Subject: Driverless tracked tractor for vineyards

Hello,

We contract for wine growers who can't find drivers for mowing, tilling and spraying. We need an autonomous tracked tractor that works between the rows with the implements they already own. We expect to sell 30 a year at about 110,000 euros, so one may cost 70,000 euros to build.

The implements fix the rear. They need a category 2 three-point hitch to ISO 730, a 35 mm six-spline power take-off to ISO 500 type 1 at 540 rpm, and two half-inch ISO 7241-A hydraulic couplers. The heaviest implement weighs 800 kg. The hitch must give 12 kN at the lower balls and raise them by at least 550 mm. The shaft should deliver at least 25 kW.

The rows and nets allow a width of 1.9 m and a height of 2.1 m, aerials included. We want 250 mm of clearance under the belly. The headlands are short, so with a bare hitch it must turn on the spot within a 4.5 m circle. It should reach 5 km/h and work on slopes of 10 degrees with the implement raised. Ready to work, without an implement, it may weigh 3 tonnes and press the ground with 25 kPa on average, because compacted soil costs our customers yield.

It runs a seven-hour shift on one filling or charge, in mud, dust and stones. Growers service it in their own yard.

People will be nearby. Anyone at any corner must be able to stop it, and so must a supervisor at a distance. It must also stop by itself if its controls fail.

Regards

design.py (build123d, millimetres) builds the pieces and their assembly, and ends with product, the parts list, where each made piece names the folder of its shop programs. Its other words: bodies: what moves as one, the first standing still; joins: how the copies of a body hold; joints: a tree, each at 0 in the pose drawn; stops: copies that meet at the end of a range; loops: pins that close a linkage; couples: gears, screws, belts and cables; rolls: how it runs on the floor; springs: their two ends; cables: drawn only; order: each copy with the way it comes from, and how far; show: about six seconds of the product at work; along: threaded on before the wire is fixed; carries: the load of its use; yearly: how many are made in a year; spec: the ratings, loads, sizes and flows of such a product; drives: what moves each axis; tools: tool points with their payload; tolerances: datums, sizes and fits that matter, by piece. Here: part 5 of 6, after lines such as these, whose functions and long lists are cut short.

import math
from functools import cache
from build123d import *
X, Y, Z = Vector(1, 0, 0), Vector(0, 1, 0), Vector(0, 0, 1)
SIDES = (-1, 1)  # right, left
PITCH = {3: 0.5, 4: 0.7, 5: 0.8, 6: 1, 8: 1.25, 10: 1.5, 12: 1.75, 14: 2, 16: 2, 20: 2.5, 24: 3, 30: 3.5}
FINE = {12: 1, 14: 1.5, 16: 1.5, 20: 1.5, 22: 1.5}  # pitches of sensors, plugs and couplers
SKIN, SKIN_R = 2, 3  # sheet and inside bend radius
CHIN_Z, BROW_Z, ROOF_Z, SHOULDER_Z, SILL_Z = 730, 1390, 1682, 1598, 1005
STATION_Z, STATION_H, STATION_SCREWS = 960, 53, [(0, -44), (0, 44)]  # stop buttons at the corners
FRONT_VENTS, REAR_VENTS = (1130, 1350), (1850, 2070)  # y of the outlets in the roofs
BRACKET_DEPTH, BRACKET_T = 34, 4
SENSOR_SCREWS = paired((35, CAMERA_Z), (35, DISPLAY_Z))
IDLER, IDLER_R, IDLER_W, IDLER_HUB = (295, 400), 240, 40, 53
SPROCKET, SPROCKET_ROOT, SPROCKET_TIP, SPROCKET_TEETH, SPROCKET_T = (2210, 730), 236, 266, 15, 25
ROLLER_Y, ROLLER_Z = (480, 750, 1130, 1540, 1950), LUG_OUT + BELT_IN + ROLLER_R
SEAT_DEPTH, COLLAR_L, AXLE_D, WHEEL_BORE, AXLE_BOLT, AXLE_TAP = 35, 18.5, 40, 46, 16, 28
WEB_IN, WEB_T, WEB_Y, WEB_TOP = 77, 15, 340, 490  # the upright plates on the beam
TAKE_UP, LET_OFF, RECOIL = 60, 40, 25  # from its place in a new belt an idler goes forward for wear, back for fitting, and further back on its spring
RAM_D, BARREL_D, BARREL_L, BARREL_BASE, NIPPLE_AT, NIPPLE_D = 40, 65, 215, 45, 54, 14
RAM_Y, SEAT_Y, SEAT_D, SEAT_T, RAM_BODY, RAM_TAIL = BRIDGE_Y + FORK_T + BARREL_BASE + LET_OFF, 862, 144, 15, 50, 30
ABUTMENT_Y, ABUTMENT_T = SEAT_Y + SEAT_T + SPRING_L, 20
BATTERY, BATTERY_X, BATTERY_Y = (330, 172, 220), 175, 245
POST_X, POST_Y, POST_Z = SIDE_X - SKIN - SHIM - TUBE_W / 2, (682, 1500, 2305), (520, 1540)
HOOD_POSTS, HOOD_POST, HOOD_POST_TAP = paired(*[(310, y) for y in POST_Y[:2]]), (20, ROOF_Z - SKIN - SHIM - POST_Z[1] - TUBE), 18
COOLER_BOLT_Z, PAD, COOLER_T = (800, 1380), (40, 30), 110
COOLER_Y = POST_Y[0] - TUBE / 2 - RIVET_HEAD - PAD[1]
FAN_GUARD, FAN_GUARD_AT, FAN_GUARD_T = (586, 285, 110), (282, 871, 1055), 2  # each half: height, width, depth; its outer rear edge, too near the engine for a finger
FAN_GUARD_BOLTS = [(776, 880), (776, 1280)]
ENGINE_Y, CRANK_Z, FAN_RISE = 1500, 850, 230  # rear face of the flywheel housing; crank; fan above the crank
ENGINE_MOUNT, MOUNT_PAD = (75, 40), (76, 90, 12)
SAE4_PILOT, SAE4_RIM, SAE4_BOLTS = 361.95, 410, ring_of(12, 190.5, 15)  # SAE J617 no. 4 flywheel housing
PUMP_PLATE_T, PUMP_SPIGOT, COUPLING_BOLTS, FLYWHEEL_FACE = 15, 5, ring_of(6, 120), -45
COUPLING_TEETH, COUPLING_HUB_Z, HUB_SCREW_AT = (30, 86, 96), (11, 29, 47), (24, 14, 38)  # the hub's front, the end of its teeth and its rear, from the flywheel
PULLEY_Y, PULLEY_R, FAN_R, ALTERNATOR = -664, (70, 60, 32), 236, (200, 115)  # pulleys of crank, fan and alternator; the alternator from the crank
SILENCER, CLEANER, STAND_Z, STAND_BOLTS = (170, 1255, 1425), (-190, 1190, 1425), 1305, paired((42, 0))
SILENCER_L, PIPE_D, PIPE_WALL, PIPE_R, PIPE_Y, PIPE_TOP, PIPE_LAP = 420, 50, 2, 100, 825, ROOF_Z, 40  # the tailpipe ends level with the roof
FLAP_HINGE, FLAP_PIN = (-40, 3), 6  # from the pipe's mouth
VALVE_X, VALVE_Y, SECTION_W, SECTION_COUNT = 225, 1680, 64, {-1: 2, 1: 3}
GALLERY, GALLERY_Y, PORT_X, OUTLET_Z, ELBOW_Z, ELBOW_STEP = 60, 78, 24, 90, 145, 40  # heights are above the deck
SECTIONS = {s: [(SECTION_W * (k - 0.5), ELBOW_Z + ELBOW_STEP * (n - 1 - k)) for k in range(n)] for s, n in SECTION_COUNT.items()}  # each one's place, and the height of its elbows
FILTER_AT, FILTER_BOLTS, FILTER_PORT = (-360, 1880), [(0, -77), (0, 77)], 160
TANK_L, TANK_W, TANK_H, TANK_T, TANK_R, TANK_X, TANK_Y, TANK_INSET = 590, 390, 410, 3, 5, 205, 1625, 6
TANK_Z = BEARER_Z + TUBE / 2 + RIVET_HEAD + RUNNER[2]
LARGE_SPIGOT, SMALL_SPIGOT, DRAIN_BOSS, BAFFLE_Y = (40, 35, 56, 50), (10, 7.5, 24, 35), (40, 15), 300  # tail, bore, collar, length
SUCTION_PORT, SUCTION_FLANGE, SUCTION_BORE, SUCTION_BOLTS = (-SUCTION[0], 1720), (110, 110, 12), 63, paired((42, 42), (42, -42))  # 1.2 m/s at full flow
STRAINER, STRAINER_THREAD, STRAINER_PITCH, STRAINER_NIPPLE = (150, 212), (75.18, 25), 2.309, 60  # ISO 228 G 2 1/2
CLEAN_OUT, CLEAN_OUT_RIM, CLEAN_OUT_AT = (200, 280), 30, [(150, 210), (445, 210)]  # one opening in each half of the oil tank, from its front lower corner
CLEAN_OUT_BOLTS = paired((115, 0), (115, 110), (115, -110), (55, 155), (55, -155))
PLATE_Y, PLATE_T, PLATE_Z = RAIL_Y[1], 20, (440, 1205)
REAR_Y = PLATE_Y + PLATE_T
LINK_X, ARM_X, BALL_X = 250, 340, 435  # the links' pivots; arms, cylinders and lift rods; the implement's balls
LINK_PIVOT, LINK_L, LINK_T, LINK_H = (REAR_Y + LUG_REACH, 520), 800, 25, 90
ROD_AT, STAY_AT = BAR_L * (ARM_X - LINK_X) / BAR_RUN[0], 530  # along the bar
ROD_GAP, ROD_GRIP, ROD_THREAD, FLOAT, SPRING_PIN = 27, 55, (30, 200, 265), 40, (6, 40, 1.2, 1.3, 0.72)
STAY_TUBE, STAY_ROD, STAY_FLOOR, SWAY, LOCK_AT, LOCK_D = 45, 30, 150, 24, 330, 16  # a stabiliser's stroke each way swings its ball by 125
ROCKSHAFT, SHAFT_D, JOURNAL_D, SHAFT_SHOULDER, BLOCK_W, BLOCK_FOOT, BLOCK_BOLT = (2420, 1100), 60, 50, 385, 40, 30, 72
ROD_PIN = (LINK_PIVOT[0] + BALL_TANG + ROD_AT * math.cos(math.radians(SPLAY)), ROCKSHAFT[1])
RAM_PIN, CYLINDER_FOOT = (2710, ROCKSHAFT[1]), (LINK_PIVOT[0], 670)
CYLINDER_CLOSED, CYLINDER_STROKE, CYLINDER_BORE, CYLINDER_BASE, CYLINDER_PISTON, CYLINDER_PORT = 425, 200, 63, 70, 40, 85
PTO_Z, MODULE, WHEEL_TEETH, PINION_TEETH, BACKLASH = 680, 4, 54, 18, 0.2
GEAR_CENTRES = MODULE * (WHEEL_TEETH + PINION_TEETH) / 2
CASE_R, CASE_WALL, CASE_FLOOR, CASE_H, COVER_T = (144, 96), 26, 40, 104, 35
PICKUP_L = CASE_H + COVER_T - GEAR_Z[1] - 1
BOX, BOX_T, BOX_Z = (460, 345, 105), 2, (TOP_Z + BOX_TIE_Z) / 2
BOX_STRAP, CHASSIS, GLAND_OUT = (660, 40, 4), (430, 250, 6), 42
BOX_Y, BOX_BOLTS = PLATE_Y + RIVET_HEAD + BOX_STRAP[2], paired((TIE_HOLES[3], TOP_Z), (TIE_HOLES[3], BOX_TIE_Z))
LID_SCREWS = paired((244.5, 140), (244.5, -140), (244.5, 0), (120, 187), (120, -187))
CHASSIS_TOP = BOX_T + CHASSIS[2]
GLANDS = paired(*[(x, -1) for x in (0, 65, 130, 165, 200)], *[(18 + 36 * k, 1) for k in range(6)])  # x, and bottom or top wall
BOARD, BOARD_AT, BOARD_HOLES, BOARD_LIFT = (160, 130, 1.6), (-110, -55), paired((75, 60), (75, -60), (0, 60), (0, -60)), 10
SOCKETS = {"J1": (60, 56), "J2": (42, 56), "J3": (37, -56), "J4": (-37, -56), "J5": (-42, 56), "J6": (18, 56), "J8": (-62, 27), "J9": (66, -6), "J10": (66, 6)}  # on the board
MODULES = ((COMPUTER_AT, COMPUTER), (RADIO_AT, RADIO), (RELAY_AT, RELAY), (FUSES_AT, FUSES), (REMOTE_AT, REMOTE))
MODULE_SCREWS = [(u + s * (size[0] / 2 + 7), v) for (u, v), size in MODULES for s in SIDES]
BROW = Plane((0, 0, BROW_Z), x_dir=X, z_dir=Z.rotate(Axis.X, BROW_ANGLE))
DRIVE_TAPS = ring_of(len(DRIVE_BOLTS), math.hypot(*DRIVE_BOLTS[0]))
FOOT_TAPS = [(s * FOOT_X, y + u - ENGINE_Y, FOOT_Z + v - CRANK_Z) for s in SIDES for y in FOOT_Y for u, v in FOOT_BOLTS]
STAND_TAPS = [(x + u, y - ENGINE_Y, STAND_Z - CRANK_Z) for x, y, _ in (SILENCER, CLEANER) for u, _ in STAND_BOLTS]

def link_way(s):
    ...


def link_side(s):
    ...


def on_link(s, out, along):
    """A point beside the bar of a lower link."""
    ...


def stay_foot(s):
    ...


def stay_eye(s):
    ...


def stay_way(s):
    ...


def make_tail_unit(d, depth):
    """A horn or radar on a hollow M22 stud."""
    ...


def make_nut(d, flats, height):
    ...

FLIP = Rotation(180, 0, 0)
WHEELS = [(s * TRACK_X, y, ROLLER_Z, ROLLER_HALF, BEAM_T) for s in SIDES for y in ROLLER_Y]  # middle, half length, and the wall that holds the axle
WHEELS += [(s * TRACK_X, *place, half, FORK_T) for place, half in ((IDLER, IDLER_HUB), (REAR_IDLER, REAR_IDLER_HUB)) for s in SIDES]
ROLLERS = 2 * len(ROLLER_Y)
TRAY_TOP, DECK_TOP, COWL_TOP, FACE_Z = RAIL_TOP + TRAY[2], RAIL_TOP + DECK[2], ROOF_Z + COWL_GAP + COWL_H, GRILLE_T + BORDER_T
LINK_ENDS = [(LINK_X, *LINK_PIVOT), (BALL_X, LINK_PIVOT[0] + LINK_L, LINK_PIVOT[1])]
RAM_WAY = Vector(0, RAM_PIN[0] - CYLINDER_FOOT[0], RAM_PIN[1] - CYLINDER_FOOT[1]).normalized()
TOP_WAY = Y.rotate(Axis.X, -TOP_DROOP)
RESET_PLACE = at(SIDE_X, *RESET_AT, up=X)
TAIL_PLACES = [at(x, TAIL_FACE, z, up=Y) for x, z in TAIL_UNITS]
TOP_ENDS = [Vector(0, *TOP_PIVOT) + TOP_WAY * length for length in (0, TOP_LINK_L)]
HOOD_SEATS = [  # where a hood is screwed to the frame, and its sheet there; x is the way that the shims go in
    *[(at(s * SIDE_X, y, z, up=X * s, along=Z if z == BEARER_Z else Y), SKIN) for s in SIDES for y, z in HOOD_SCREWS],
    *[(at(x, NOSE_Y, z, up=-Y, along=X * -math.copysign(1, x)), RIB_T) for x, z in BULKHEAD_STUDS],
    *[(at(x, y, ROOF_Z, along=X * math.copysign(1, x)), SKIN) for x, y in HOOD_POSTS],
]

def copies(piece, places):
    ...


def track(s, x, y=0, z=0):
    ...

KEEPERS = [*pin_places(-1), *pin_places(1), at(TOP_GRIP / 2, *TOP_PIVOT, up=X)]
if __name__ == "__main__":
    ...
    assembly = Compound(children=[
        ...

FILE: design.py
        TAIL_PLACES[0] * make_tail_unit(80, 36),  # Rear radar-1
        TAIL_PLACES[1] * make_tail_unit(92, 48),  # Horn-1
        *copies(make_nut(22, 28, 7), [p * Location((0, 0, -SKIN)) * FLIP for p in (RESET_PLACE, *TAIL_PLACES)]),  # Panel nut
    ])


# ---- Product

S235, S355, DC01, C45, ALLOY = "mild steel S235", "structural steel S355", "steel DC01", "steel C45", "alloy steel 42CrMo4"
BLACK, GREY, PALE = "black paint", "#40545f paint", "#c9c5c4 paint"
MADE = {
    (S355, BLACK): ["Rail", "Cross beam", "Mount plate", "Rail cap", "Mount pad", "Engine foot", "Tow cheek", "Tow plate", "Rear plate", "Hitch cheek", "Hitch lug", "Top link lug", "Top link rest", "Drive web", "Guide web", "Guide bar", "Abutment", "Gusset", "Front drive rib", "Rear drive rib", "Rib plate", "Idler cheek", "Fork arm", "Fork bridge", "Rockshaft", "Lift arm", "Lower link", "Bearing block"],
    (S235, BLACK): ["Front tube", "Battery tray", "Battery rim", "Post", "Top rail", "Sill rail", "Cross tie", "Hood post", "Bulkhead stud", "Front stop arm", "Rear stop arm", "Stop plate", "Belly plate", "Deck", "Track beam", "Guide lid", "Hatch", "Battery strap", "Pump plate", "Oil tank", "Fuel tank", "Tank lid", "Tank side", "Cleanout side", "Cleanout flange", "Tank cover", "Large spigot", "Small spigot", "Suction flange", "Drain boss", "Filler neck", "Filler flange", "Tank runner", "Camera bracket"],
    (DC01, BLACK): ["Left fan guard", "Right fan guard", "Heat shield"],
    (S235, "zinc steel"): ["Keeper"],
    (S235, "yellow paint"): ["PTO guard"],
    (S235, GREY): ["Nose rib", "Bulkhead"],
    (S235, "white paint"): ["Grille border"],
    (S235, "#1f8050 paint"): ["Camera plate"],
    (DC01, GREY): ["Nose", "Left cheek", "Right cheek", "Brow panel", "Front hood", "Rear hood", "Tail wall", "Tail panel", "Side panel"],
    (DC01, PALE): ["Cowl", "Electronics box", "Box end", "Box lid"],
    (S235, PALE): ["Box chassis", "Box flange", "Box strap", "Lid rim"],
    ("stainless steel 304", "stainless steel"): ["Grille", "Tailpipe"],
    (C45, BLACK): ["Roller"],
    (C45, "zinc steel"): ["Seal collar", "Grease barrel", "Spring seat"],
    (S235, "steel"): ["Gear spacer", "Standpipe", "Tank baffle", "Diffuser"],
    (ALLOY, "zinc steel"): ["Roller axle", "Idler axle", "Rear idler axle", "Grease ram", "Hitch pin", "Top link pin", "Rod pin"],
    (ALLOY, "blackened steel"): ["Stub shaft"],
    ("case-hardening steel 16MnCr5", "steel"): ["Gear wheel", "Pinion"],
    ("wear steel 450 HB", BLACK): ["Sprocket"],
    ("ductile iron", BLACK): ["Idler", "Rear idler"],
    ("spring steel", BLACK): ["Recoil spring"],
    ("brass C360", "brass"): ["Magnet holder"],
    ("aluminium 6061-T6", "aluminium"): ["Gear case", "Gear cover"],
    ("ASA", "white plastic"): ["Camera surround"],
    ("foam", "black foam"): ["Lid gasket"],
    ("rubber NBR", "black rubber"): ["Tank gasket"],
    ("FR4", "green"): ["Control board"],
}
STANDARD = {  # The bolts on tracks, drives, engine and hitch go in with medium thread locker; the screws of the panels don't.
    "ISO4017 M6x12": ["Nose bolt", "Fan guard bolt"], "ISO4017 M6x16": ["Deck bolt", "Filter bolt"], "ISO4017 M8x12": ["Earth bolt"], "ISO4017 M8x14": ["Cooler bolt"],
    "ISO4017 M8x16": ["Hatch bolt", "Stand bolt", "Guard bolt", "Cover bolt"], "ISO4017 M8x20": ["Cock bolt", "Keeper bolt"], "ISO4017 M8x25": ["Belly bolt", "Box bolt"], "ISO4017 M8x30": ["Valve bolt", "Tank bolt"],
    "ISO4017 M10x30": ["Housing bolt"], "ISO4017 M12x25": ["Engine mount bolt"], "ISO4017 M12x30": ["Foot bolt", "Flange bolt"], "ISO4017 M12x35": ["Motor bolt"],
    "ISO4017 M14x30": ["Mount bolt"], "ISO4017 M14x35": ["Drive bolt"], "ISO4017 M14x45": ["Sprocket bolt"], "ISO4017 M16x30": ["Axle bolt"], "ISO4017 M16x45": ["Barrel bolt"],
    "ISO4017 M16x50": ["Block bolt"], "ISO4017 M24x35": ["Fork stop bolt"], "ISO7040 M24": ["Preload nut"], "ISO4035 M16": ["Roof nut"],
    "ISO4762 M3x6": ["Board screw"], "ISO4762 M4x8": ["Module screw"], "ISO4762 M4x12": ["Angle sensor screw"], "ISO4762 M5x10": ["Button box screw"], "ISO4762 M5x12": ["Isolator screw"],
    "ISO4762 M8x25": ["Coupling screw"], "ISO4762 M10x35": ["Hub screw"], "ISO4762 M10x140": ["Case screw"], "ISO7380 M4x10": ["Sensor screw"], "ISO7380 M4x12": ["Surround screw"], "ISO7380 M4x16": ["Bracket screw"],
    "ISO7380 M5x8": ["Camera plate screw", "Brow screw", "Dark brow screw", "Cowl screw", "Panel screw", "Tail screw"], "ISO7380 M5x10": ["Filler screw", "Intake screw"],
    "ISO7380 M5x12": ["Border screw", "Dark border screw", "Lid screw"], "ISO7380 M6x25": ["Roof screw", "Hood screw"],
    "CLINCH M5": ["Nose clinch nut", "Roof clinch nut", "Tail clinch nut", "Panel clinch nut"], "CLINCH M6": ["Bulkhead clinch nut"], "ISO2338 8x20": ["Dowel"], "ISO2338 16x30": ["Mount dowel"],
}
BRIGHT = ["Camera plate screw", "Surround screw", "Bracket screw", "Border screw", "Brow screw", "Panel screw", "Hood screw", "Roof screw", "Cowl screw", "Tail screw"]


def tapped(d, points, way, depth, male=False, pitch=None):
    return [{"male": male, "d": d, "pitch": pitch or PITCH[d], "from": list(p), "to": list(Vector(p) + way * depth)} for p in points]


def stud(d, length, pitch=None):
    return tapped(d, [(0, 0, 0)], -Z, length, True, pitch)


def unit(name, material, finish, grams, threads=()):
    return {"bought": name, "material": material, "finish": finish, "grams": grams, **({"threads": threads} if threads else {})}


TRAVEL_DRIVE = "hydraulic travel drive: piston motor of 50 and 30 cm3 that shifts by load, 280 bar, planetary reducer 20:1, multi-disc brake, Hall pickup"
DIESEL = "diesel engine, 4 cylinders, 55 kW at 2600 rpm, with fan, 12 V 2.7 kW starter and 90 A alternator"
PUMPS, PTO_MOTOR = "tandem piston pump 2 x 45 cm3, 280 bar, load sensing, torque limiter, SAE B flange, SAE B-B splined shaft 15T 16/32", "hydraulic piston motor 63 cm3, 210 bar, SAE B flange, keyed shaft 25"
VALVES = "proportional hydraulic valve group, {} sections and dump valve, 280 bar, load sensing, 12 V 1.5 A coils"
CYLINDER, ROLLER_NJ306, BALL_6208 = "single-acting lift cylinder, bore 63, rod 35, stroke 200, 180 bar", "cylindrical roller bearing NJ 306 E, 30 x 72 x 19", "ball bearing 6208-2RS, 40 x 80 x 18"
BALL_END, LIFT_ROD, STABILISER = "weld-on ball end, category 2, 28.7", "adjustable lift rod with ball eye and slotted fork, category 2, 580 between pins", "telescopic stabiliser with two ball eyes, category 2"
GLAND, STOP = "cable gland M20 x 1.5, nylon, IP68", "latching mushroom stop button, IP67, two NC contacts"
CASSETTE = "cassette seal for mud 40 x 72 x 12, nbr, three lips on its own hardened and ground sleeve, lets grease purge outward"
TOP_LINK, RAIN_CAP = "adjustable top link with two ball ends, category 2, 760 between pins", "exhaust rain cap for a 50 pipe, counterweighted flap on a band clamp"
BOUGHT = {
    "Rubber track": unit("rubber track belt 380 x 105 x 57, with steel cores and cords", "rubber NR", "#56565a rubber", 173000),
    "Travel drive case": unit(TRAVEL_DRIVE, "cast iron", BLACK, 33000, tapped(14, [(*p, -WEB_IN) for p in DRIVE_TAPS], Z, 20)),
    "Travel drive rotor": unit(TRAVEL_DRIVE, "steel", "steel", 5000),
    "Travel drive hub": unit(TRAVEL_DRIVE, "cast iron", BLACK, 26000, tapped(14, [(*p, -SPROCKET_T / 2) for p in DRIVE_TAPS], -Z, 20)),
    "Wheel bearing inner ring": unit(ROLLER_NJ306, "bearing steel", "steel", 230),
    "Wheel bearing outer ring": unit(ROLLER_NJ306, "bearing steel", "steel", 140),
    "Axle washer": unit("hardened washer DIN 6340, 17 x 45 x 6", "steel", "zinc steel", 64),
    "Wheel seal": unit(CASSETTE, "rubber", "black rubber", 55),
    "Wheel seal sleeve": unit(CASSETTE, "hardened steel", "steel", 60),
    "Grease bolt": unit("greasable hexagon bolt M16 x 30, 8.8, drilled through, with grease nipple", "steel", "zinc steel", 83, stud(AXLE_BOLT, 30)),
    "Valve seal": unit("bonded seal M14, 14.7 x 22 x 1.5, nitrile, 400 bar", "steel", "zinc steel", 2),
    "Ram seal": unit("O-ring 34 x 3.5, NBR 90", "rubber", "black rubber", 1.4),
    "Grease valve": unit("track adjuster valve M14 x 1.5, with grease nipple, check valve and captive bleed screw", "steel", "zinc steel", 50, stud(NIPPLE_D, 11, FINE[NIPPLE_D])),
    "Engine": unit(DIESEL, "cast iron", "dark grey paint", 225000, tapped(10, [(u, 0, v) for u, v in SAE4_BOLTS], -Y, 22) + tapped(12, FOOT_TAPS[:4], X, 24) + tapped(12, FOOT_TAPS[4:], -X, 24) + tapped(8, STAND_TAPS, -Z, 18)),
    "Crankshaft": unit(DIESEL, "steel", "steel", 44000, tapped(8, [(u, FLYWHEEL_FACE, v) for u, v in COUPLING_BOLTS], -Y, 20)),
    "Fan": unit(DIESEL, "pa6", "white plastic", 2500),
    "Alternator pulley": unit(DIESEL, "steel", "steel", 1200),
    "Fan belt": unit(DIESEL, "rubber", "black rubber", 120),
    "Engine mount": unit("captive engine mount 75 x 40 M12, rubber in a steel cup, 3 mm of travel", "steel", "zinc steel", 750, stud(12, 37) + tapped(12, [(0, 0, ENGINE_MOUNT[1])], -Z, 19)),
    "Cooler pad": unit("rubber buffer mount 40 x 30 M8, stud and tapped hole", "steel", "black rubber", 95, stud(8, 23) + tapped(8, [(0, 0, PAD[1])], -Z, 12)),
    "Coupling": unit("flywheel coupling flange with internal teeth, glass-filled nylon, 650 N m, 1600 peak", "pa6", "black plastic", 950),
    "Coupling hub": unit("clamping hub with crowned teeth for a flywheel coupling of 650 N m, SAE B-B spline 15T 16/32", "steel", "blackened steel", 1450, tapped(10, [(HUB_SCREW_AT[0], -0.5, HUB_SCREW_AT[2])], -Y, 28)),
    "Pumps": unit(PUMPS, "cast iron", "#24508c paint", 41500),
    "Pump shaft": unit(PUMPS, "steel", "steel", 3400),
    "Cooler": unit("combined water and oil cooler, 640 x 690 core, with shroud", "aluminium", BLACK, 36000, [t for s in SIDES for t in tapped(6, [(s * (FAN_GUARD_AT[0] - FAN_GUARD_T), y - COOLER_Y - COOLER_T, z - CRANK_Z - FAN_RISE) for y, z in FAN_GUARD_BOLTS], X * -s, 14)]),
    "Silencer": unit("exhaust silencer with particulate filter, 170 x 420", "stainless steel 304", "stainless steel", 12000),
    "Flap clamp": unit(RAIN_CAP, "stainless steel 304", "stainless steel", 90),
    "Rain flap": unit(RAIN_CAP, "stainless steel 304", "stainless steel", 65),
    "Air cleaner": unit("dry air cleaner with inlet elbow, 165 x 360", "pp", "black plastic", 2500),
    "Air intake": unit("flanged air intake for a 60 hose, with leaf screen", "pp", "black plastic", 65),
    "Strainer nipple": unit("weld nipple G 2 1/2 x 60", S235, "steel", 520, tapped(STRAINER_THREAD[0], [(0, 0, STRAINER_NIPPLE)], -Z, STRAINER_THREAD[1] + 5, True, STRAINER_PITCH)),
    "Suction strainer": unit("suction strainer G 2 1/2, 340 l/min, 125 micron, with bypass", "stainless steel 304", "stainless steel", 1000, tapped(STRAINER_THREAD[0], [(0, 0, 0)], Z, STRAINER_THREAD[1] + 5, pitch=STRAINER_PITCH)),
    "Shim pack": unit("pack of slotted body shims 30 x 30 for M6, leaves of 0.5 to 3, 10 in all", "steel", "zinc steel", 60),
    "Hood washer": unit("thick hardened washer for M6, 6.4 x 25 x 3, 300 HV", "hardened steel", "zinc steel", 10.8),
    "Right valve group": unit(VALVES.format(SECTION_COUNT[-1]), "cast iron", "blackened steel", 18000),
    "Left valve group": unit(VALVES.format(SECTION_COUNT[1]), "cast iron", "blackened steel", 23500),
    "Return filter": unit("hydraulic return filter, 250 l/min, with bypass and an outlet check valve", "aluminium", "white paint", 3500),
    "Oil cap": unit("filler breather with flange and strainer", "steel", "chrome", 260),
    "Fuel cap": unit("vented diesel filler with flange and strainer, green cap", "steel", "green paint", 260),
    "Suction cock": unit("angle suction cock DN 63 with square flange, O-ring and hose tail", "aluminium", "aluminium", 1900),
    "Fuel cock": unit("fuel cock M16 x 1.5 with hose tail and sealing ring", "brass", "brass", 110, stud(16, 14, FINE[16])),
    "Level probe": unit("level and temperature probe, 400 long, M16 x 1.5, 12 V, CAN", "stainless steel 304", "stainless steel", 260, stud(16, 14, FINE[16])),
    "Gear bearing inner ring": unit(BALL_6208, "bearing steel", "steel", 220),
    "Gear bearing outer ring": unit(BALL_6208, "bearing steel", "steel", 150),
    "Stub seal": unit("rotary shaft seal 40 x 62 x 7, type AS, nbr", "rubber", "black rubber", 23),
    "Wheel key": unit("parallel key DIN6885 A 14 x 9 x 50, steel 42CrMo4", ALLOY, "bright steel", 46),
    "PTO motor": unit(PTO_MOTOR, "cast iron", "#24508c paint", 19500),
    "PTO motor shaft": unit(PTO_MOTOR, "steel", "steel", 3500),
    "Speed pickup": unit("Hall gear tooth sensor M12 x 1, 12 V", "stainless steel 304", "stainless steel", 50, stud(12, PICKUP_L, FINE[12])),
    "Oil plug": unit("screw plug M16 x 1.5, with breather and sealing ring", "steel", "zinc steel", 45, stud(16, 16, FINE[16])),
    "Drain plug": unit("screw plug M16 x 1.5, with sealing ring", "steel", "zinc steel", 45, stud(16, 16, FINE[16])),
    "Rivet nut": unit("blind rivet nut M8, flat head, sheet 3-5.5, steel", "steel", "zinc steel", 7.3, tapped(8, [(0, 0, -11)], -Z, 8)),
    "Angle magnet": unit("neodymium disc magnet 8 x 3, magnetised across", "neodymium", "nickel", 1.1),
    "Earth lug": unit("tube cable lug, 50 mm2, for M8", "copper", "tin-plated steel", 22),
    "Grommet": unit("cable grommet for a 40 hole in 4 sheet, EPDM", "rubber", "black rubber", 7),
    "Rockshaft bush": unit("wrapped composite bush 50 x 55 x 40", "mild steel strip with sintered bronze and PTFE lining", "tin-plated steel", 125),
    "Angle sensor": unit("magnetic angle sensor, 5 V, IP67", "pa6", "black plastic", 60),
    "Ball end": unit(BALL_END, S355, BLACK, 950),
    "Link ball": unit(BALL_END, "hardened steel", "zinc steel", 450),
    "Stabiliser tube": unit(STABILISER, "steel", BLACK, 2900),
    "Stabiliser rod": unit(STABILISER, "steel", "zinc steel", 2200),
    "Stabiliser ball": unit(STABILISER, "hardened steel", "zinc steel", 450),
    "Lock pin": unit("detent pin 16 x 60", "steel", "zinc steel", 140),
    "Lift cylinder barrel": unit(CYLINDER, "steel", BLACK, 6000),
    "Lift cylinder rod": unit(CYLINDER, "steel", "chrome", 3700),
    "Lift rod": unit(LIFT_ROD, "steel", BLACK, 3500, tapped(ROD_THREAD[0], [(ROD_THREAD[1], 0, 0)], X, ROD_THREAD[2] + 5 - ROD_THREAD[1])),
    "Lift rod fork": unit(LIFT_ROD, "steel", BLACK, 2500, tapped(ROD_THREAD[0], [(150, 0, 0)], X, ROD_THREAD[2] - 150, True)),
    "Lift rod ball": unit(LIFT_ROD, "hardened steel", "zinc steel", 450),
    "Spring pin": unit("slotted spring pin ISO 8752 6 x 40, heavy duty, 26.04 kN", "spring steel", "blackened spring steel", 5.3),
    "Top link": unit(TOP_LINK, "steel", BLACK, 6300),
    "Top link ball": unit(TOP_LINK, "hardened steel", "zinc steel", 350),
    "Implement coupler": unit("push-pull hydraulic coupler 1/2 inch, ISO 7241 A, bulkhead thread M20 x 1.5", "steel", "zinc steel", 380, stud(20, PLATE_T, FINE[20])),
    "Battery": unit("sealed AGM battery 12 V 100 Ah", "pp", "#c8c6be plastic", 29000),
    "Strap bolt": unit("battery hold-down bolt M8 x 235", "steel", "zinc steel", 97, stud(8, 235)),
    "Plus terminal": unit("battery clamp, plus, with boot", "brass", "red plastic", 110),
    "Minus terminal": unit("battery clamp, minus, with boot", "brass", "black plastic", 110),
    "Isolator": unit("battery isolator switch 12 V 500 A (1500 A for 30 s), with fuses of 125 A (alternator) and 60 A (feed)", "pa6", "red plastic", 620),
    "Cable gland": unit(GLAND, "pa6", "black plastic", 12, stud(20, 10, 1.5)),
    "Gland nut": unit("locknut M20 x 1.5, nylon", "pa6", "black plastic", 2, tapped(20, [(0, 0, 0)], Z, 6, pitch=1.5)),
    "Board standoff": unit("hexagon standoff M3 x 10, male and female", "brass", "nickel", 2, stud(3, 5) + tapped(3, [(0, 0, BOARD_LIFT)], -Z, 8)),
    "Cowl standoff": unit("hexagon standoff M5 x 65, male and female", "steel", "zinc steel", 42, stud(5, 8) + tapped(5, [(0, 0, COWL_TOP - SKIN - ROOF_Z)], -Z, 15)),
    "Navigation computer": unit("fanless vision computer with inertial unit, 5 V heartbeat output and contact input, 12 V 40 W", "aluminium", "black anodised aluminium", 1400),
    "Satellite receiver": unit("RTK satellite receiver with radio modem, 12 V 5 W", "aluminium", "#24508c paint", 380),
    "Safety relay": unit("safety relay, two channels, monitored reset, 12 V, two contacts of 16 A", "pa6", "yellow plastic", 260),
    "Radio stop receiver": unit("safety radio stop receiver, 12 V 2 W, two contacts that open when its hand-held sender is pressed or out of range", "pa6", "yellow plastic", 220),
    "Fuse box": unit("blade fuse box, 8 ways, 12 V 60 A", "pa6", "black plastic", 180),
    "Stereo camera": unit("stereo camera, 120 mm base, USB 5 V 2 W", "aluminium", "black plastic", 170, tapped(4, [(x, 0, -BRACKET_DEPTH) for x, _ in SENSOR_SCREWS[:2]], Z, 8)),
    "Range sensor": unit("radar range sensor, 12 V 4 W, CAN", "pa6", "#16202e plastic", 240, tapped(4, [(x, 0, -BRACKET_DEPTH) for x, _ in SENSOR_SCREWS[2:]], Z, 8)),
    "Satellite antenna": unit("satellite antenna, two bands, stud M16", "ASA", "white plastic", 420, stud(16, 16)),
    "Beacon": unit("LED beacon, amber, 12 V 10 W, stud M16", "pc", "#f2b81e plastic", 330, stud(16, 16)),
    "Radio aerial": unit("radio aerial 868 MHz, stud M16", "pa6", "black plastic", 70, stud(16, 16)),
    "Stop button": unit(STOP, "pa6", "red plastic", 56, stud(22, 13, FINE[22])),
    "Button box": unit("box for one button, IP67, thread M22 x 1.5", "pc", "yellow plastic", 130, tapped(22, [(0, 0, STATION_H)], -Z, 13, pitch=FINE[22])),
    "Reset button": unit("flush push button, IP67, one NO contact", "pa6", "blue plastic", 40, stud(22, 13, FINE[22])),
    "Rear radar": unit("radar range sensor, 12 V 4 W, CAN, stud M22", "pa6", "black plastic", 190, stud(22, 16, FINE[22])),
    "Horn": unit("warning horn, 12 V 1 A, 105 dB, stud M22", "pa6", "black plastic", 260, stud(22, 16, FINE[22])),
    "Roof plug": unit("blind grommet for a 100 hole in 2 sheet, EPDM", "rubber", "black rubber", 42),
    "Panel nut": unit("panel nut M22 x 1.5", "pa6", "grey plastic", 4, tapped(22, [(0, 0, 0)], Z, 7, pitch=FINE[22])),
}
PIECES = {
    **{name: {"folder": name.lower().replace(" ", "_"), "material": material, "finish": finish} for (material, finish), names in MADE.items() for name in names},
    **{name: {"bought": size, **({"finish": "stainless steel"} if name in BRIGHT else {})} for size, names in STANDARD.items() for name in names},
    **BOUGHT,
}
for name in ("Dark border screw", "Dark brow screw", "Nose bolt", "Cover bolt"):
    PIECES[name]["finish"] = "blackened steel"


def some(name, *numbers):
    return [f"{name}-{k}" for k in numbers]


def batch(name, count, index=0):
    """The index-th run of count copies."""
    return some(name, *range(index * count + 1, (index + 1) * count + 1))


def ones(index, *names):
    return [f"{name}-{index + 1}" for name in names]


def put(names, way=None, travel=100, **more):
    names = [names] if isinstance(names, str) else names
    return {"put": names, **({"from": list(way), "travel": travel} if way else {}), **more}


def group(name, *steps):
    return {"group": name, "steps": list(steps)}


def fixed(how, first, others):
    return [[name, first, how] for name in others]


def hinge(name, parent, place, axis=X, **more):
    return {"name": name, "type": "hinge", "on": parent, "moves": name, "at": list(place), "axis": list(axis), **more}


def slide(name, parent, place, axis, limits, **more):
    return {**hinge(name, parent, place, axis, **more), "type": "slide", "range": list(limits)}


def ball_joint(name, parent, place, turn):
    return {**hinge(name, parent, place), "type": "ball", "range": {"tilt": [-12, 12], "lean": [-12, 12], "turn": list(turn)}}


BODIES, JOINS, JOINTS, COUPLES, STOPS, LOOPS, SPRINGS, DRIVES, ORDER = {"frame": []}, [], [], [], [], [], [], [], []

# Main frame: MAG welded in a jig
ORDER += [
    put("Cross beam-1"), put("Rail-1", Z), put("Cross beam-2", -Z), put("Rail-2", Z), put(batch("Mount plate", 2), -X), put(batch("Mount plate", 2, 1), X),
    put(batch("Rail cap", 2), -Y), put("Front tube-1", -Y), put(batch("Tow cheek", 2), -Y), put("Tow plate-1", -Y), put("Battery tray-1", Z), put("Battery rim-1", Z),
    put(batch("Post", 3), -X), put(batch("Post", 3, 1), X), put(batch("Top rail", 2), Z), put("Sill rail-1", -X), put("Sill rail-2", X),
    put(some("Cross tie", 5, 6), Z, 60), put(some("Cross tie", 1, 2, 3), Z), put("Cross tie-4", Y), put("Rear plate-1", Y),
    put("Heat shield-1", Z, 650), put(batch("Hood post", 4), Z), put(batch("Bulkhead stud", 2), -Y), put(batch("Hitch cheek", 4) + batch("Hitch lug", 6) + batch("Top link lug", 2), Y), put("Top link rest-1", Z), put(batch("Mount pad", 4), Z),
    put("Front stop arm-1", -X), put("Front stop arm-2", X), put(batch("Rear stop arm", 2), Y), put(batch("Stop plate", 2), -X), put(batch("Stop plate", 2, 1), X),
    put(batch("Rivet nut", 8), -Z, 25), put(batch("Rivet nut", 4, 2), -Y, 25), put(batch("Rivet nut", 4, 3) + batch("Rivet nut", 4, 4), Z, 25), put(batch("Rivet nut", 4, 5), Y, 25),
]
NUT_SEATS = [*some("Cross beam", 1, 1, 2, 2) * 2, *some("Post", 1, 1, 4, 4), *some("Cross tie", 5, 6) * 4, *some("Cross tie", 3, 3, 4, 4)]
JOINS += [[f"Rivet nut-{k}", seat, "crimp"] for k, seat in enumerate(NUT_SEATS, 1)]
JOINS += fixed("weld", "Rear plate-1", batch("Hitch cheek", 4) + batch("Hitch lug", 6) + batch("Top link lug", 2) + batch("Rail", 2) + some("Post", 3, 6))
JOINS += fixed("weld", "Front tube-1", batch("Rail cap", 2) + batch("Tow cheek", 2) + ["Battery tray-1"])
JOINS += fixed("weld", "Heat shield-1", some("Cross tie", 3, 4))
JOINS += [["Battery rim-1", "Battery tray-1", "weld"]] + fixed("weld", "Tow plate-1", batch("Tow cheek", 2)) + fixed("weld", "Top link rest-1", batch("Top link lug", 2))
for k in range(2):
    JOINS += fixed("weld", f"Rail-{k + 1}", batch("Cross beam", 2) + ones(k, "Rail cap") + batch("Mount pad", 2, k) + batch("Post", 3, k))
    JOINS += fixed("weld", f"Cross beam-{k + 1}", some("Mount plate", k + 1, k + 3)) + fixed("weld", f"Cross tie-{k + 1}", batch("Hood post", 2, k))
    JOINS += fixed("weld", f"Top rail-{k + 1}", batch("Post", 3, k) + batch("Cross tie", 3))
    JOINS += fixed("weld", f"Sill rail-{k + 1}", batch("Post", 3, k)[1:] + some("Cross tie", 5, 6)) + fixed("weld", "Cross tie-4", batch("Post", 3, k)[2:])
    JOINS += fixed("weld", f"Bulkhead stud-{k + 1}", batch("Post", 3, k)[:1])
    JOINS += fixed("weld", f"Front stop arm-{k + 1}", batch("Post", 3, k)[:1] + batch("Stop plate", 2, k)[:1])
    JOINS += fixed("weld", f"Rear stop arm-{k + 1}", ["Rear plate-1", *batch("Stop plate", 2, k)[1:]])

# Engine, cooler and hydraulics
BODIES["crankshaft"] = ["Crankshaft-1", "Coupling-1", "Coupling hub-1", "Hub screw-1", "Pump shaft-1", *batch("Coupling screw", 6)]
JOINTS += [hinge("crankshaft", "frame", (0, ENGINE_Y, CRANK_Z), Y)]
for name, copy, (x, z) in (("fan", "Fan-1", (0, FAN_RISE)), ("alternator", "Alternator pulley-1", ALTERNATOR)):
    BODIES[name] = [copy]
    JOINTS += [hinge(name, "frame", (x, ENGINE_Y + PULLEY_Y, CRANK_Z + z), Y)]
    COUPLES += [{"follows": name, "drive": "crankshaft", "between": [copy, "Crankshaft-1"], "belt": "Fan belt-1"}]
DRIVES += [{"joint": "crankshaft", "by": ["Engine-1", "Crankshaft-1"], "rated": 200, "peak": 290, "speed": 15600}]
JOINS += [["Tailpipe-1", "Silencer-1", "weld"], ["Flap clamp-1", "Tailpipe-1", "clamp"], ["Coupling hub-1", "Pump shaft-1", "clamp"]]
BODIES["rain flap"] = ["Rain flap-1"]
JOINTS += [hinge("rain flap", "frame", (SILENCER[0] + FLAP_HINGE[0], PIPE_Y, PIPE_TOP + FLAP_HINGE[1]), -Y, range=[0, 80], holds_by="load")]
STOPS += [{"joint": "rain flap", "at": 0, "between": ["Rain flap-1", "Tailpipe-1"]}]
ORDER += [
    group("deck", put("Deck-1"), put(ones(0, "Right valve group", "Left valve group", "Return filter"), Z), put(batch("Valve bolt", 8), Z, 35), put(batch("Filter bolt", 2), Z, 20)),
    put("@deck", path=[[0, 0, 15], [900, 0, 0]]), put(batch("Deck bolt", 3), Z, 25), put(batch("Deck bolt", 3, 1), Z, 25), put(batch("Engine mount", 4), Z, 45),
    group("pumps", put(ones(0, "Pumps", "Pump shaft")), put("Coupling hub-1", -Y), put("Hub screw-1", Z)),
    group("power unit", put(ones(0, "Engine", "Crankshaft", "Fan", "Alternator pulley", "Fan belt")), put("Coupling-1", Y), put(batch("Coupling screw", 6), Y), put("Pump plate-1", Y), put(batch("Housing bolt", 12), Y),
          put("@pumps", Y), put(batch("Flange bolt", 2), Y, 31), put(batch("Engine foot", 2), -X), put(batch("Engine foot", 2, 1), X), put(batch("Foot bolt", 4), -X, 35), put(batch("Foot bolt", 4, 1), X, 35)),
    put("@power unit", path=[[0, 0, 51], [0, -2000, 0]]), put(batch("Engine mount bolt", 4), Z, 30),
    put(batch("Cooler pad", 4), -Y), put("Cooler-1", -Y, 800), put(batch("Cooler bolt", 4), -Y),
    put("Right fan guard-1", -X, 450), put("Left fan guard-1", X, 450), put(batch("Fan guard bolt", 2), -X, 20), put(batch("Fan guard bolt", 2, 1), X, 20),
    group("exhaust", put("Silencer-1"), put("Tailpipe-1", -Y)), put(["@exhaust", "Air cleaner-1"], Z, 400),
    *[put(some("Stand bolt", k + 1, k + 3), path=[[0, 0, 17], [60 * s, 0, 0]]) for k, s in enumerate(SIDES)],
    put(ones(0, "Flap clamp", "Rain flap"), Z),  # its band is tightened before the hood comes down over it
]

# Power take-off; flange sealant closes the faces of case, cover and motor, and the plugs' and pickup's threads
BODIES["pto"] = [*ones(0, "Stub shaft", "Gear wheel", "Gear spacer"), *batch("Wheel key", 2), *batch("Gear bearing inner ring", 2)]
BODIES["pto motor"] = [*ones(0, "Pinion", "PTO motor shaft"), *batch("Gear bearing inner ring", 2, 1)]
JOINTS += [hinge("pto", "frame", (0, REAR_Y + CASE_H, PTO_Z), -Y), hinge("pto motor", "frame", (0, REAR_Y + CASE_H, PTO_Z + GEAR_CENTRES), -Y)]
COUPLES += [{"follows": "pto motor", "drive": "pto", "ratio": -WHEEL_TEETH / PINION_TEETH, "between": ["Pinion-1", "Gear wheel-1"]}]
DRIVES += [{"joint": "pto", "by": ["PTO motor-1", "PTO motor shaft-1"], "rated": 530, "peak": 570, "speed": 3240}]
JOINS += fixed("press", "Stub shaft-1", batch("Gear bearing inner ring", 2)) + fixed("press", "Pinion-1", batch("Gear bearing inner ring", 2, 1))
JOINS += fixed("press", "Gear case-1", batch("Dowel", 2) + some("Gear bearing outer ring", 1, 3)) + fixed("press", "Gear cover-1", ["Stub seal-1", *some("Gear bearing outer ring", 2, 4)])
gear_bearing = lambda k: ones(k, "Gear bearing inner ring", "Gear bearing outer ring")
ORDER += [
    group("stub", put("Stub shaft-1"), put("Wheel key-1", X), put("Wheel key-2", -X), put("Gear wheel-1", -Y), put("Gear spacer-1", -Y), put(gear_bearing(0), -Y), put(gear_bearing(1), Y, 200)),
    group("pinion", put("Pinion-1"), put(gear_bearing(2), -Y)),
    group("gearbox", put("Gear case-1"), put(batch("Dowel", 2), Y), put("@pinion", Y), put("@stub", Y), put(gear_bearing(3), Y), put("Gear cover-1", Y, 200), put("Stub seal-1", Y, 200)),
    put("@gearbox", Y), put(batch("Case screw", 8), Y, 150), put(["Speed pickup-1", "Oil plug-1", "Drain plug-3"], Y), put("PTO guard-1", Y, 160), put(batch("Guard bolt", 4), Y, 160),
    put(ones(0, "PTO motor", "PTO motor shaft"), path=[[0, -95, 0], [0, 0, -480], [0, 900, 0]]), put(batch("Implement coupler", 2), Y),
    *[put(ones(k, "Motor bolt"), path=[[0, -36, 0], [-10 * s, 0, 0], [0, -60, 0], [0, 0, -100]]) for k, s in enumerate(SIDES)],
]

# Tanks: welded, cleaned, tested for leaks, and lowered onto their bearers
for k, fluid in enumerate(("Oil", "Fuel")):
    shell, lid, ports = f"{fluid} tank-1", f"Tank lid-{k + 1}", [5] if k else [1, 2, 3, 4]
    sides, probe_boss = some("Tank side", 2, 3) if k else ones(0, "Tank side", "Cleanout side"), f"Drain boss-{k + 4}"
    inside = [*some("Standpipe", *ports), *ones(k, "Tank baffle"), *([] if k else ones(0, "Diffuser", "Strainer nipple"))]
    below = [*ones(k, "Drain boss"), *some("Small spigot", *ports), *(["Drain boss-3"] if k else ones(0, "Large spigot", "Suction flange"))]
    fittings = [put("Fuel cock-1", -Z)] if k else [
        put(batch("Cleanout flange", 2), -X), put("Suction strainer-1", path=[[0, 0, 55], [0, TANK_Y + CLEAN_OUT_AT[0][0] - SUCTION_PORT[1], 0], [-350, 0, 0]]),
        put(batch("Tank gasket", 2), -X), put(batch("Tank cover", 2), -X), put(batch("Cover bolt", 2 * len(CLEAN_OUT_BOLTS)), -X),
        put("Suction cock-1", -Z), put(batch("Cock bolt", 2), -Z, 200), put(batch("Cock bolt", 2, 1), path=[[0, 0, -25], [0, 100, 0]]),
    ]
    JOINS += fixed("weld", shell, [lid, *sides, *batch("Tank runner", 2, k), *below, *inside]) + fixed("weld", lid, [*sides, probe_boss])
    JOINS += fixed("weld", f"Filler neck-{k + 1}", [lid, *ones(k, "Filler flange")])
    ORDER += [
        group(f"tank {k + 1}", put(shell), put(below, -Z), put(inside, Z, 450), put(sides, Z, 450), put(batch("Tank runner", 2, k), -Z), put(lid, Z),
              *[put(name, Z) for name in (probe_boss, *ones(k, "Filler neck", "Filler flange"), f"{fluid} cap-1")], put(batch("Filler screw", 3, k), Z),
              put(ones(k, "Level probe"), Z, 410), put(ones(k, "Drain plug"), -Z), *fittings),
        put(f"@tank {k + 1}", path=[[0, 0, 850]] if k else [[0, 0, 10], [25, 0, 0], [0, 0, 850]]), put(batch("Tank bolt", 4, k), Z, 35),
    ]
JOINS += fixed("weld", "Cleanout side-1", batch("Cleanout flange", 2))


def pinned(k, pin):
    """A pin goes in with its keeper in its groove, and the keeper is bolted down."""
    keeper, bolt = ones(k, "Keeper", "Keeper bolt")
    plane = Plane(KEEPERS[k])
    return [group(f"pin {k + 1}", put(pin), put(keeper, -plane.x_dir, 40)), put(f"@pin {k + 1}", plane.z_dir, 90), put(bolt, plane.z_dir, 25)]


def pin_sets(*indices):
    return [name for k in indices for name in ones(k, "Hitch pin", "Keeper", "Keeper bolt")]


# Hitch: both cylinders push the rockshaft, and a rod from each of its arms lifts a lower link
HALVES = list(enumerate(zip(SIDES, ("right", "left"))))
WORKING = {f"{side} {name}": 0 for _, (_, side) in HALVES for name in ("float", "sway")}  # the links hang in their forks, and the stabilisers are pinned
BODIES["hitch lift"] = [*ones(0, "Rockshaft", "Magnet holder", "Angle magnet"), *batch("Lift arm", 4), *batch("Lift rod ball", 2), *pin_sets(3, 4, 9, 10)]
BODIES["top link"], BODIES["top ball"] = ["Top link-1"], ["Top link ball-2"]
JOINTS += [
    hinge("hitch lift", "frame", (0, *ROCKSHAFT), range=[-22, 27.5], after=WORKING),
    hinge("top link", "frame", TOP_ENDS[0], TOP_WAY, type="ball", range={"tilt": [-12, 12], "lean": [-78, 0], "turn": [-12, 12]}, holds_by="hand"),  # sideways, up off its rest, and about itself
    {**ball_joint("top ball", "top link", TOP_ENDS[1], ()), "range": [-12, 12], "slack": True},
]
STOPS += [{"joint": "top link.lean", "at": 0, "between": ["Top link-1", "Top link rest-1"]}]
# The two cylinders work side by side, and one is named for both; the brake is the valve group's load-holding valves
DRIVES += [{"joint": "hitch lift", "by": ["Lift cylinder barrel-1", "Lift cylinder rod-1"], "rated": 18000, "peak": 18000, "speed": 17, "brake": True}]

JOINS += fixed("weld", "Rockshaft-1", batch("Lift arm", 4)) + fixed("glue", "Magnet holder-1", ones(0, "Rockshaft", "Angle magnet"))
ORDER += [
    *[group(f"block {k + 1}", put(ones(k, "Bearing block")), put(ones(k, "Rockshaft bush"), X * s)) for k, s in enumerate(SIDES)],
    group("rockshaft", put("Rockshaft-1"), put("Lift arm-1", -X, 150), put("Lift arm-2", -X), put("Lift arm-3", X, 150), put("Lift arm-4", X), put("Magnet holder-1", X), put("Angle magnet-1", X), put("@block 1", -X), put("@block 2", X)),
    put("@rockshaft", Y), put(batch("Block bolt", 4), Y), put("Angle sensor-1", X), put(batch("Angle sensor screw", 2), X),
    put(["Top link-1", *batch("Top link ball", 2)], Y.rotate(Axis.X, 15), 120), *pinned(len(KEEPERS) - 1, "Top link pin-1"),
]
for k, (s, side) in HALVES:
    link, ball, barrel, ram, rod, lift = (f"{side} {name}" for name in ("lower link", "ball", "cylinder", "cylinder rod", "lift rod", "float"))
    stay, sway, lock = (f"{side} {name}" for name in ("stabiliser", "sway", "lock pin"))
    ends, balls, lugs, stay_balls = batch("Ball end", 2, k), batch("Link ball", 2, k), batch("Hitch lug", 2, 3 + k), batch("Stabiliser ball", 2, k)
    BODIES[link], BODIES[ball] = [*ones(k, "Lower link"), *ends, *lugs, stay_balls[1], *pin_sets(6 * k + 5)], balls[1:]
    BODIES[barrel], BODIES[ram] = ones(k, "Lift cylinder barrel"), ones(k, "Lift cylinder rod")
    BODIES[rod], BODIES[lift] = ones(k, "Lift rod", "Lift rod fork"), ones(k, "Rod pin", "Spring pin")
    BODIES[stay], BODIES[sway], BODIES[lock] = ones(k, "Stabiliser tube"), ones(k, "Stabiliser rod"), ones(k, "Lock pin")
    pins = [pinned(j, f"Hitch pin-{j + 1}") for j in range(6 * k, 6 * k + 6)]
    drawn = math.dist(RAM_PIN, CYLINDER_FOOT) - CYLINDER_CLOSED
    JOINTS += [
        ball_joint(link, "frame", (s * LINK_X, *LINK_PIVOT), (-24, 35)), ball_joint(stay, "frame", stay_foot(s), (-24, 35)), ball_joint(rod, "hitch lift", (s * ARM_X, *ROD_PIN), (-30, 30)),
        {**ball_joint(ball, link, (s * BALL_X, *LINK_ENDS[1][1:]), ()), "range": [-12, 12], "slack": True},
        slide(lift, rod, on_link(s, 0, ROD_AT), Z, (0, FLOAT), holds_by="load", after={sway: 0}),
        slide(sway, stay, stay_foot(s), stay_way(s), (-SWAY, SWAY), holds_by=ones(k, "Lock pin", "Stabiliser rod"), after={lock: 70, lift: 0}),
        slide(lock, stay, stay_foot(s) + stay_way(s) * LOCK_AT, Z, (0, 70), loose=True),
        hinge(barrel, "frame", (s * ARM_X, *CYLINDER_FOOT), range=[-10, 12]), slide(ram, barrel, (s * ARM_X, *CYLINDER_FOOT), RAM_WAY, (-drawn, CYLINDER_STROKE - drawn)),
    ]
    STOPS += [{"joint": lift, "at": end, "between": ones(k, "Rod pin", "Lift rod fork")} for end in (0, FLOAT)]
    LOOPS += [
        {"between": [ram, "hitch lift"], "at": [s * ARM_X, *RAM_PIN], "axis": list(X)}, {"between": [sway, link], "at": list(stay_eye(s)), "axis": list(Z), "type": "ball"},
        *[{"between": [lift, link], "at": list(on_link(s, e * 10, ROD_AT)), "axis": list(link_side(s))} for e in SIDES],
    ]
    JOINS += fixed("weld", f"Lower link-{k + 1}", ends + lugs) + [[*ones(k, "Rockshaft bush", "Bearing block"), "press"], [*ones(k, "Spring pin", "Rod pin"), "press"]]
    ORDER += [
        group(link, put(ones(k, "Lower link")), put([ends[0], balls[0]], -Y), put([ends[1], balls[1]], Y), put(lugs, link_side(s))), put(f"@{link}", Y), *pins[0],
        put([*ones(k, "Stabiliser tube", "Stabiliser rod"), *stay_balls], path=[[0, 75, 0], [100 * s, 0, 0]]), put(ones(k, "Lock pin"), Z), *pins[1], *pins[5],
        put(ones(k, "Lift cylinder barrel", "Lift cylinder rod"), Y, 250), *pins[2], *pins[3],
        put(ones(k, "Lift rod", "Lift rod fork", "Lift rod ball"), path=[[0, 0, 100], [0, 100, 0]]), *pins[4], put(ones(k, "Rod pin"), -link_side(s)), put(ones(k, "Spring pin"), link_way(s), 40),
    ]

# Track units
for k, (s, side) in HALVES:
    drive, rotor, recoil, fork = (f"{side} {name}" for name in ("track", "motor", "recoil", "tensioner"))
    beam, web, guide, sprocket, belt = ones(k, "Track beam", "Drive web", "Guide web", "Sprocket", "Rubber track")
    bars, arms, cheeks, dowels, out = batch("Guide bar", 4, k), batch("Fork arm", 2, k), batch("Idler cheek", 2, k), batch("Mount dowel", 2, k), X * s
    ribs = ones(k, "Front drive rib", "Rear drive rib")
    BODIES[drive], BODIES[rotor] = [sprocket, *ones(k, "Travel drive hub"), *batch("Sprocket bolt", 9, k)], ones(k, "Travel drive rotor")
    BODIES[recoil] = ones(k, "Grease ram", "Ram seal", "Spring seat", "Preload nut")
    BODIES[fork] = [*arms, *ones(k, "Fork bridge", "Grease barrel", "Barrel bolt", "Valve seal", "Grease valve", "Idler axle"), *ones(ROLLERS + k, "Axle bolt", "Grease bolt")]
    BODIES[fork] += [name for piece in ("Axle washer", "Wheel bearing inner ring", "Seal collar", "Wheel seal sleeve") for name in batch(piece, 2, ROLLERS + k)]
    JOINTS += [
        hinge(drive, "frame", track(s, 0, *SPROCKET)), hinge(rotor, "frame", track(s, 0, *SPROCKET)), slide(recoil, "frame", track(s, 0, ABUTMENT_Y, IDLER[1]), Y, (0, RECOIL)),
        slide(fork, recoil, track(s, 0, RAM_Y, IDLER[1]), Y, (-TAKE_UP, LET_OFF), holds_by="load"),  # grease, shut in by the valve, holds this setting
    ]
    STOPS += [
        {"joint": recoil, "at": 0, "between": ones(k, "Preload nut", "Abutment")}, {"joint": recoil, "at": RECOIL, "between": ones(k, "Grease ram", "Abutment")},
        {"joint": fork, "at": -TAKE_UP, "between": [arms[1], *ones(k, "Fork stop bolt")]}, {"joint": fork, "at": LET_OFF, "between": ones(k, "Grease barrel", "Grease ram")},
    ]
    SPRINGS += [{"copy": f"Recoil spring-{k + 1}", "from": [recoil, track(s, 0, SEAT_Y + SEAT_T, IDLER[1])], "to": ["frame", track(s, 0, ABUTMENT_Y, IDLER[1])]}]
    COUPLES += [{"follows": rotor, "drive": drive, "ratio": -20, "between": ones(k, "Travel drive rotor", "Travel drive hub"), "unit": True}]
    DRIVES += [{"joint": drive, "by": ones(k, "Travel drive case", "Travel drive rotor"), "rated": 3200, "peak": 3600, "speed": 384, "brake": True}]
    JOINS += fixed("press", web, dowels) + fixed("weld", beam, [web, guide, *cheeks, ribs[0], *ones(k, "Abutment", "Gusset")]) + fixed("weld", f"Fork bridge-{k + 1}", arms) + [[*ones(k, "Spring seat", "Grease ram"), "press"]]
    JOINS += fixed("weld", web, [*bars[:2], *ribs, *ones(k, "Abutment", "Guide lid", "Gusset")]) + fixed("weld", guide, [*bars[2:], *ones(k, "Abutment", "Guide lid")])
    JOINS += fixed("weld", cheeks[0], [web, ribs[1]]) + fixed("weld", f"Rib plate-{k + 1}", ribs)
    rollers = range(k * len(ROLLER_Y), (k + 1) * len(ROLLER_Y))
    wheels = {w: (f"{side} roller {j + 1}", *ones(w, "Roller", "Roller axle")) for j, w in enumerate(rollers)}
    wheels[ROLLERS + 2 + k] = (f"{side} rear idler", *ones(k, "Rear idler", "Rear idler axle"))
    on_beam = list(wheels)
    wheels[ROLLERS + k] = (f"{side} idler", *ones(k, "Idler", "Idler axle"))
    bolting = lambda ws: [put(names, X * e) for j, e in enumerate(SIDES) for names in ([f"Axle washer-{2 * w + j + 1}" for w in ws], [f"{'Grease' if e == s else 'Axle'} bolt-{w + 1}" for w in ws])]
    for w, (name, wheel, shaft) in wheels.items():
        inner, outer, collars, seals, sleeves = (batch(piece, 2, w) for piece in ("Wheel bearing inner ring", "Wheel bearing outer ring", "Seal collar", "Wheel seal", "Wheel seal sleeve"))
        BODIES[name] = [wheel, *outer, *seals]
        JOINTS += [hinge(name, "frame" if w in on_beam else fork, WHEELS[w][:3])]
        COUPLES += [{"follows": name, "drive": drive, "between": [wheel, sprocket], "belt": belt}]
        JOINS += fixed("press", wheel, outer + seals) + [[*pair, "press"] for pair in zip(sleeves, collars)]
        ends = [put(names, X * e, 45) for j, e in enumerate(SIDES) for names in ([inner[j], outer[j]], [seals[j], sleeves[j]], collars[j])]
        ORDER += [group(name, put(wheel), ends[0], put(shaft, X, 220), ends[3], *ends[1:3], *ends[4:])]
    ORDER += [
        group(f"{side} web", put(web), put(bars[:2], out)), group(f"{side} guide", put(guide), put(bars[2:], -out)),
        group(f"{side} ram", put(ones(k, "Grease ram")), put(ones(k, "Ram seal"), -Y, 20), put(ones(k, "Spring seat"), Y, 330), put(ones(k, "Recoil spring"), Y, 330)),
        group(f"{side} fork", put(ones(k, "Fork bridge")), put(arms[0], -out), put(arms[1], out), put(ones(k, "Grease barrel"), Y), put(ones(k, "Barrel bolt"), -Y), put(ones(k, "Valve seal"), out, 20), put(ones(k, "Grease valve"), out, 20),
              put(f"@{side} idler", -Y, 300), *bolting([ROLLERS + k])),
        group(f"{side} track unit", put(beam), put(cheeks, Y, 260), put(f"@{side} web", Z), put(ones(k, "Gusset", "Abutment"), out), put(f"@{side} guide", out), put(ones(k, "Guide lid"), Z),
              put(ribs, -out), put(ones(k, "Rib plate"), -out), put(dowels, -out), put([f"@{wheels[w][0]}" for w in on_beam], -Z, 350), *bolting(on_beam),
              put(f"@{side} ram", -Y, 900), put(ones(k, "Preload nut"), path=[[0, 90, 0], [0, 0, 150]]), put(f"@{side} fork", -Y, 500), put(ones(k, "Fork stop bolt", "Hatch"), out), put(batch("Hatch bolt", 2, k), out),
              put(ones(k, "Travel drive case", "Travel drive rotor", "Travel drive hub"), out, 300), put(batch("Drive bolt", 9, k), -out), put(sprocket, out, 170), put(batch("Sprocket bolt", 9, k), out),
              put(belt, in_place="wound")),  # the endless belt is levered on from the side while the tensioner is let off
        put(f"@{side} track unit", out, 300), put(batch("Mount bolt", 8, k), -out, 35),
    ]

# Batteries and electronics
JOINS += [[f"{pole} terminal-{k}", f"Battery-{k}", "clamp"] for pole in ("Plus", "Minus") for k in (1, 2)] + [["Lid gasket-1", "Box lid-1", "glue"], ["Lid rim-1", "Box lid-1", "weld"]]
JOINS += fixed("weld", "Electronics box-1", [*batch("Box end", 2), *batch("Box strap", 2), "Box chassis-1", "Box flange-1"]) + fixed("weld", "Box flange-1", batch("Box end", 2))
wall_glands = lambda piece, wall: [f"{piece}-{k}" for k, (_, s) in enumerate(GLANDS, 1) if s == wall]
ORDER += [
    put("Belly plate-1", -Z, 300), put(batch("Belly bolt", 8), -Z), put("Isolator-1", Z), put(batch("Isolator screw", 2), Z), put(batch("Battery", 2), Z),
    put("Battery strap-1", Z), put(batch("Strap bolt", 3), Z, 240), put(batch("Earth lug", 4), Z), put(batch("Earth bolt", 4), Z), put(batch("Plus terminal", 2) + batch("Minus terminal", 2), Z),
    group("electronics", put("Electronics box-1"), put([*batch("Box end", 2), "Box chassis-1"], Y, 120), put("Box flange-1", Y), put(batch("Box strap", 2), -Y),
          *[put(wall_glands("Cable gland", s), Z * s) for s in SIDES], *[put(wall_glands("Gland nut", s), path=[[0, 0, -30 * s], [0, 120, 0]]) for s in SIDES],
          put(batch("Board standoff", len(BOARD_HOLES)), Y, 120), put("Control board-1", Y, 120), put(batch("Board screw", len(BOARD_HOLES)), Y, 120),
          put(ones(0, "Navigation computer", "Satellite receiver", "Safety relay", "Fuse box", "Radio stop receiver"), Y, 120), put(batch("Module screw", len(MODULE_SCREWS)), Y, 120)),
    put("@electronics", Y), put(batch("Box bolt", 4), Y, 120), group("lid", put("Box lid-1"), put("Lid rim-1", -Y), put("Lid gasket-1", -Y)), put("@lid", Y), put(batch("Lid screw", len(LID_SCREWS)), Y, 20),
    *[put(names, X * s) for k, s in enumerate(SIDES) for names in (batch("Button box", 2, k), batch("Button box screw", 4, k), batch("Stop button", 2, k))],
]

# Hoods and nose: TIG welded, seams dressed flush, powder coated
JOINS += fixed("weld", "Nose-1", ones(0, "Left cheek", "Right cheek", "Nose rib")) + fixed("weld", "Nose rib-1", ones(0, "Left cheek", "Right cheek"))
JOINS += [["Bulkhead-1", "Front hood-1", "weld"], ["Tail wall-1", "Rear hood-1", "weld"]] + fixed("press", "Nose-1", batch("Nose clinch nut", 20))
JOINS += fixed("press", "Front hood-1", batch("Roof clinch nut", 4) + batch("Panel clinch nut", 24)) + fixed("press", "Rear hood-1", batch("Roof clinch nut", 4, 1))
JOINS += fixed("press", "Bulkhead-1", batch("Bulkhead clinch nut", 6)) + fixed("press", "Tail wall-1", batch("Tail clinch nut", 6))
ORDER += [
    group("bulkhead", put("Bulkhead-1"), put(batch("Bulkhead clinch nut", 6), Y)), group("tail wall", put("Tail wall-1"), put(batch("Tail clinch nut", 6), -Y)),
    group("front hood", put("Front hood-1"), put(batch("Roof clinch nut", 4), -Z), *[put(batch("Panel clinch nut", 12, k), X * -s) for k, s in enumerate(SIDES)], put("@bulkhead", -Y), put("Grommet-1", -Y, 20), put("Roof plug-1", Z, 20)),
    group("rear hood", put("Rear hood-1"), put(batch("Roof clinch nut", 4, 1), -Z), put("@tail wall", Y), put(["Beacon-1", *batch("Radio aerial", 2)], Z), put(some("Roof nut", 3, 4, 5), -Z),
          put("Reset button-1", X), put("Panel nut-1", -X), put(ones(0, "Rear radar", "Horn"), Y), put(some("Panel nut", 2, 3), -Y, 30)),
    put(["@front hood", "@rear hood"], Z, 1000), *[put(ones(k, "Shim pack"), -Plane(place).x_dir, 60) for k, (place, _) in enumerate(HOOD_SEATS[:16])],
    *[put(ones(k, "Shim pack"), path=[[-0.7 * x, 0, 0], [0, FRONT_VENTS[y > POST_Y[0]] - y, -10], [0, 0, 150]]) for k, (x, y) in enumerate(HOOD_POSTS, 16)],  # in through the roof's outlets
    *[put(batch(piece, 7, k), X * s) for k, s in enumerate(SIDES) for piece in ("Hood washer", "Hood screw")], *[put(some(piece, 15, 16), -Y) for piece in ("Hood washer", "Hood screw")],
    put(batch("Hood washer", 4, 4), Z), put(batch("Roof screw", 4), Z), put("Air intake-1", -Y, 200), put(batch("Intake screw", 2), -Y),
    put("Side panel-1", -X), put("Side panel-2", X), put("Tail panel-1", Y), put(batch("Tail screw", 6), Y),
    *[put(batch("Panel screw", 12, k), X * s) for k, s in enumerate(SIDES)], put(batch("Cowl standoff", 8), Z),
    group("cowl", put("Cowl-1"), put(batch("Satellite antenna", 2), Z), put(batch("Roof nut", 2), -Z)), put("@cowl", Z), put(batch("Cowl screw", 8), Z),
    group("sensors", put("Camera bracket-1"), put(ones(0, "Stereo camera", "Range sensor"), -Y), put(batch("Sensor screw", 4), Y)),
    group("camera", put("Camera plate-1"), put("Camera surround-1", -Y), put(batch("Surround screw", 6), -Y), put("@sensors", Y), put(batch("Bracket screw", 2), -Y)),
    group("nose", put("Nose-1"), put(batch("Nose clinch nut", 10), Y), put(batch("Nose clinch nut", 10, 1), -BROW.z_dir), put("Left cheek-1", X), put("Right cheek-1", -X), put("Nose rib-1", Y)),
    put("@nose", -Y, 700), put(batch("Nose bolt", 6), -Y, 20), put("Brow panel-1", BROW.z_dir), put(batch("Brow screw", 3) + batch("Dark brow screw", 7), BROW.z_dir),
    put("Grille-1", -Y), put("Grille border-1", -Y), put(batch("Border screw", 6) + batch("Dark border screw", 4), -Y), put("@camera", -Y), put(batch("Camera plate screw", 8), -Y),
]


def cable(d, finish, *corners, start=()):
    """A cable or hose on the frame, its corners rounded to over three diameters; start is its first stretch, on a moving body."""
    points = [Vector(c) for c in corners]
    ways = [(b - a).normalized() for a, b in zip(points, points[1:])]
    through = [(points[0], ways[0])]
    for corner, before, after in zip(points[1:], ways, ways[1:]):
        back = 3.1 * d * math.tan(math.radians(before.get_angle(after)) / 2)
        through += [(corner - before * back, before), (corner + after * back, after)]
    through = [*start, *[("frame", *step) for step in (*through, (points[-1], ways[-1]))]]
    return {"d": d, "finish": finish, "through": [[body, [round(v, 2) for v in p], [round(v, 4) for v in way]] for body, p, way in through]}


def hose(d, *corners, **more):
    return cable(d, "black rubber", *corners, **more)


def lead(*corners, d=6):
    return cable(d, "grey plastic", *corners)


def rise(x, y, z0, z1):
    return [(x, y, z0), (x, y, z1)]


def run(x, y0, y1, z):
    return [(x, y0, z), (x, y1, z)]


def work_port(x, section, to):
    """Rearward from the elbow on a valve's work port."""
    y, height = SECTIONS[1 if x > 0 else -1][section]
    return run(x, VALVE_Y + y + 16, to, DECK_TOP + height)


def board_plug(socket, y=None):
    """Out from a socket on the control board."""
    u, v = SOCKETS[socket]
    return run(-BOARD_AT[0] - u, BOX_Y + CHASSIS_TOP + BOARD_LIFT + BOARD[2], y or GLAND_Y, BOX_Z + BOARD_AT[1] + v)


def out_below(gland, z):
    """Down through a bottom gland."""
    return [*[(0, GLAND_Y, BOX_LOW + 35)] * (gland < 0), *rise(gland, GLAND_Y, BOX_LOW + 35, z)]


def out_above(gland, end_x, end_y, end_z):
    """Up from the top of a unit in the box, and through a top gland."""
    return [*rise(end_x, end_y, end_z, end_z + 16), *rise(gland, GLAND_Y, BOX_LOW + BOX[1] - 20, ROOF_LANE)]


GLAND_Y, WIRING_Y, BOX_LOW, LANE_Z, ROOF_LANE = BOX_Y + GLAND_OUT, BOX_Y + CHASSIS_TOP + 18, BOX_Z - BOX[1] / 2, 1000, 1645
OVER_RELAYS = GLAND_Y + 25  # leads cross the board this far out
COMPUTER_TOP, RADIO_TOP, RELAY_TOP, FUSES_TOP, REMOTE_TOP = (BOX_Z + v + size[1] / 2 for (_, v), size in MODULES)
POST_TOP, LUG_Z, FEED_Z, COOLER_BACK = TRAY_TOP + BATTERY[2] + 19, TRAY_TOP + 6.2, 660, COOLER_Y + COOLER_T + 34
LARGE_END, SMALL_END, GALLERY_Z, RETURN_Z, FILTER_Z = TANK_Z - LARGE_SPIGOT[3], TANK_Z - SMALL_SPIGOT[3], DECK_TOP + GALLERY, DECK_TOP + OUTLET_Z, DECK_TOP + FILTER_PORT
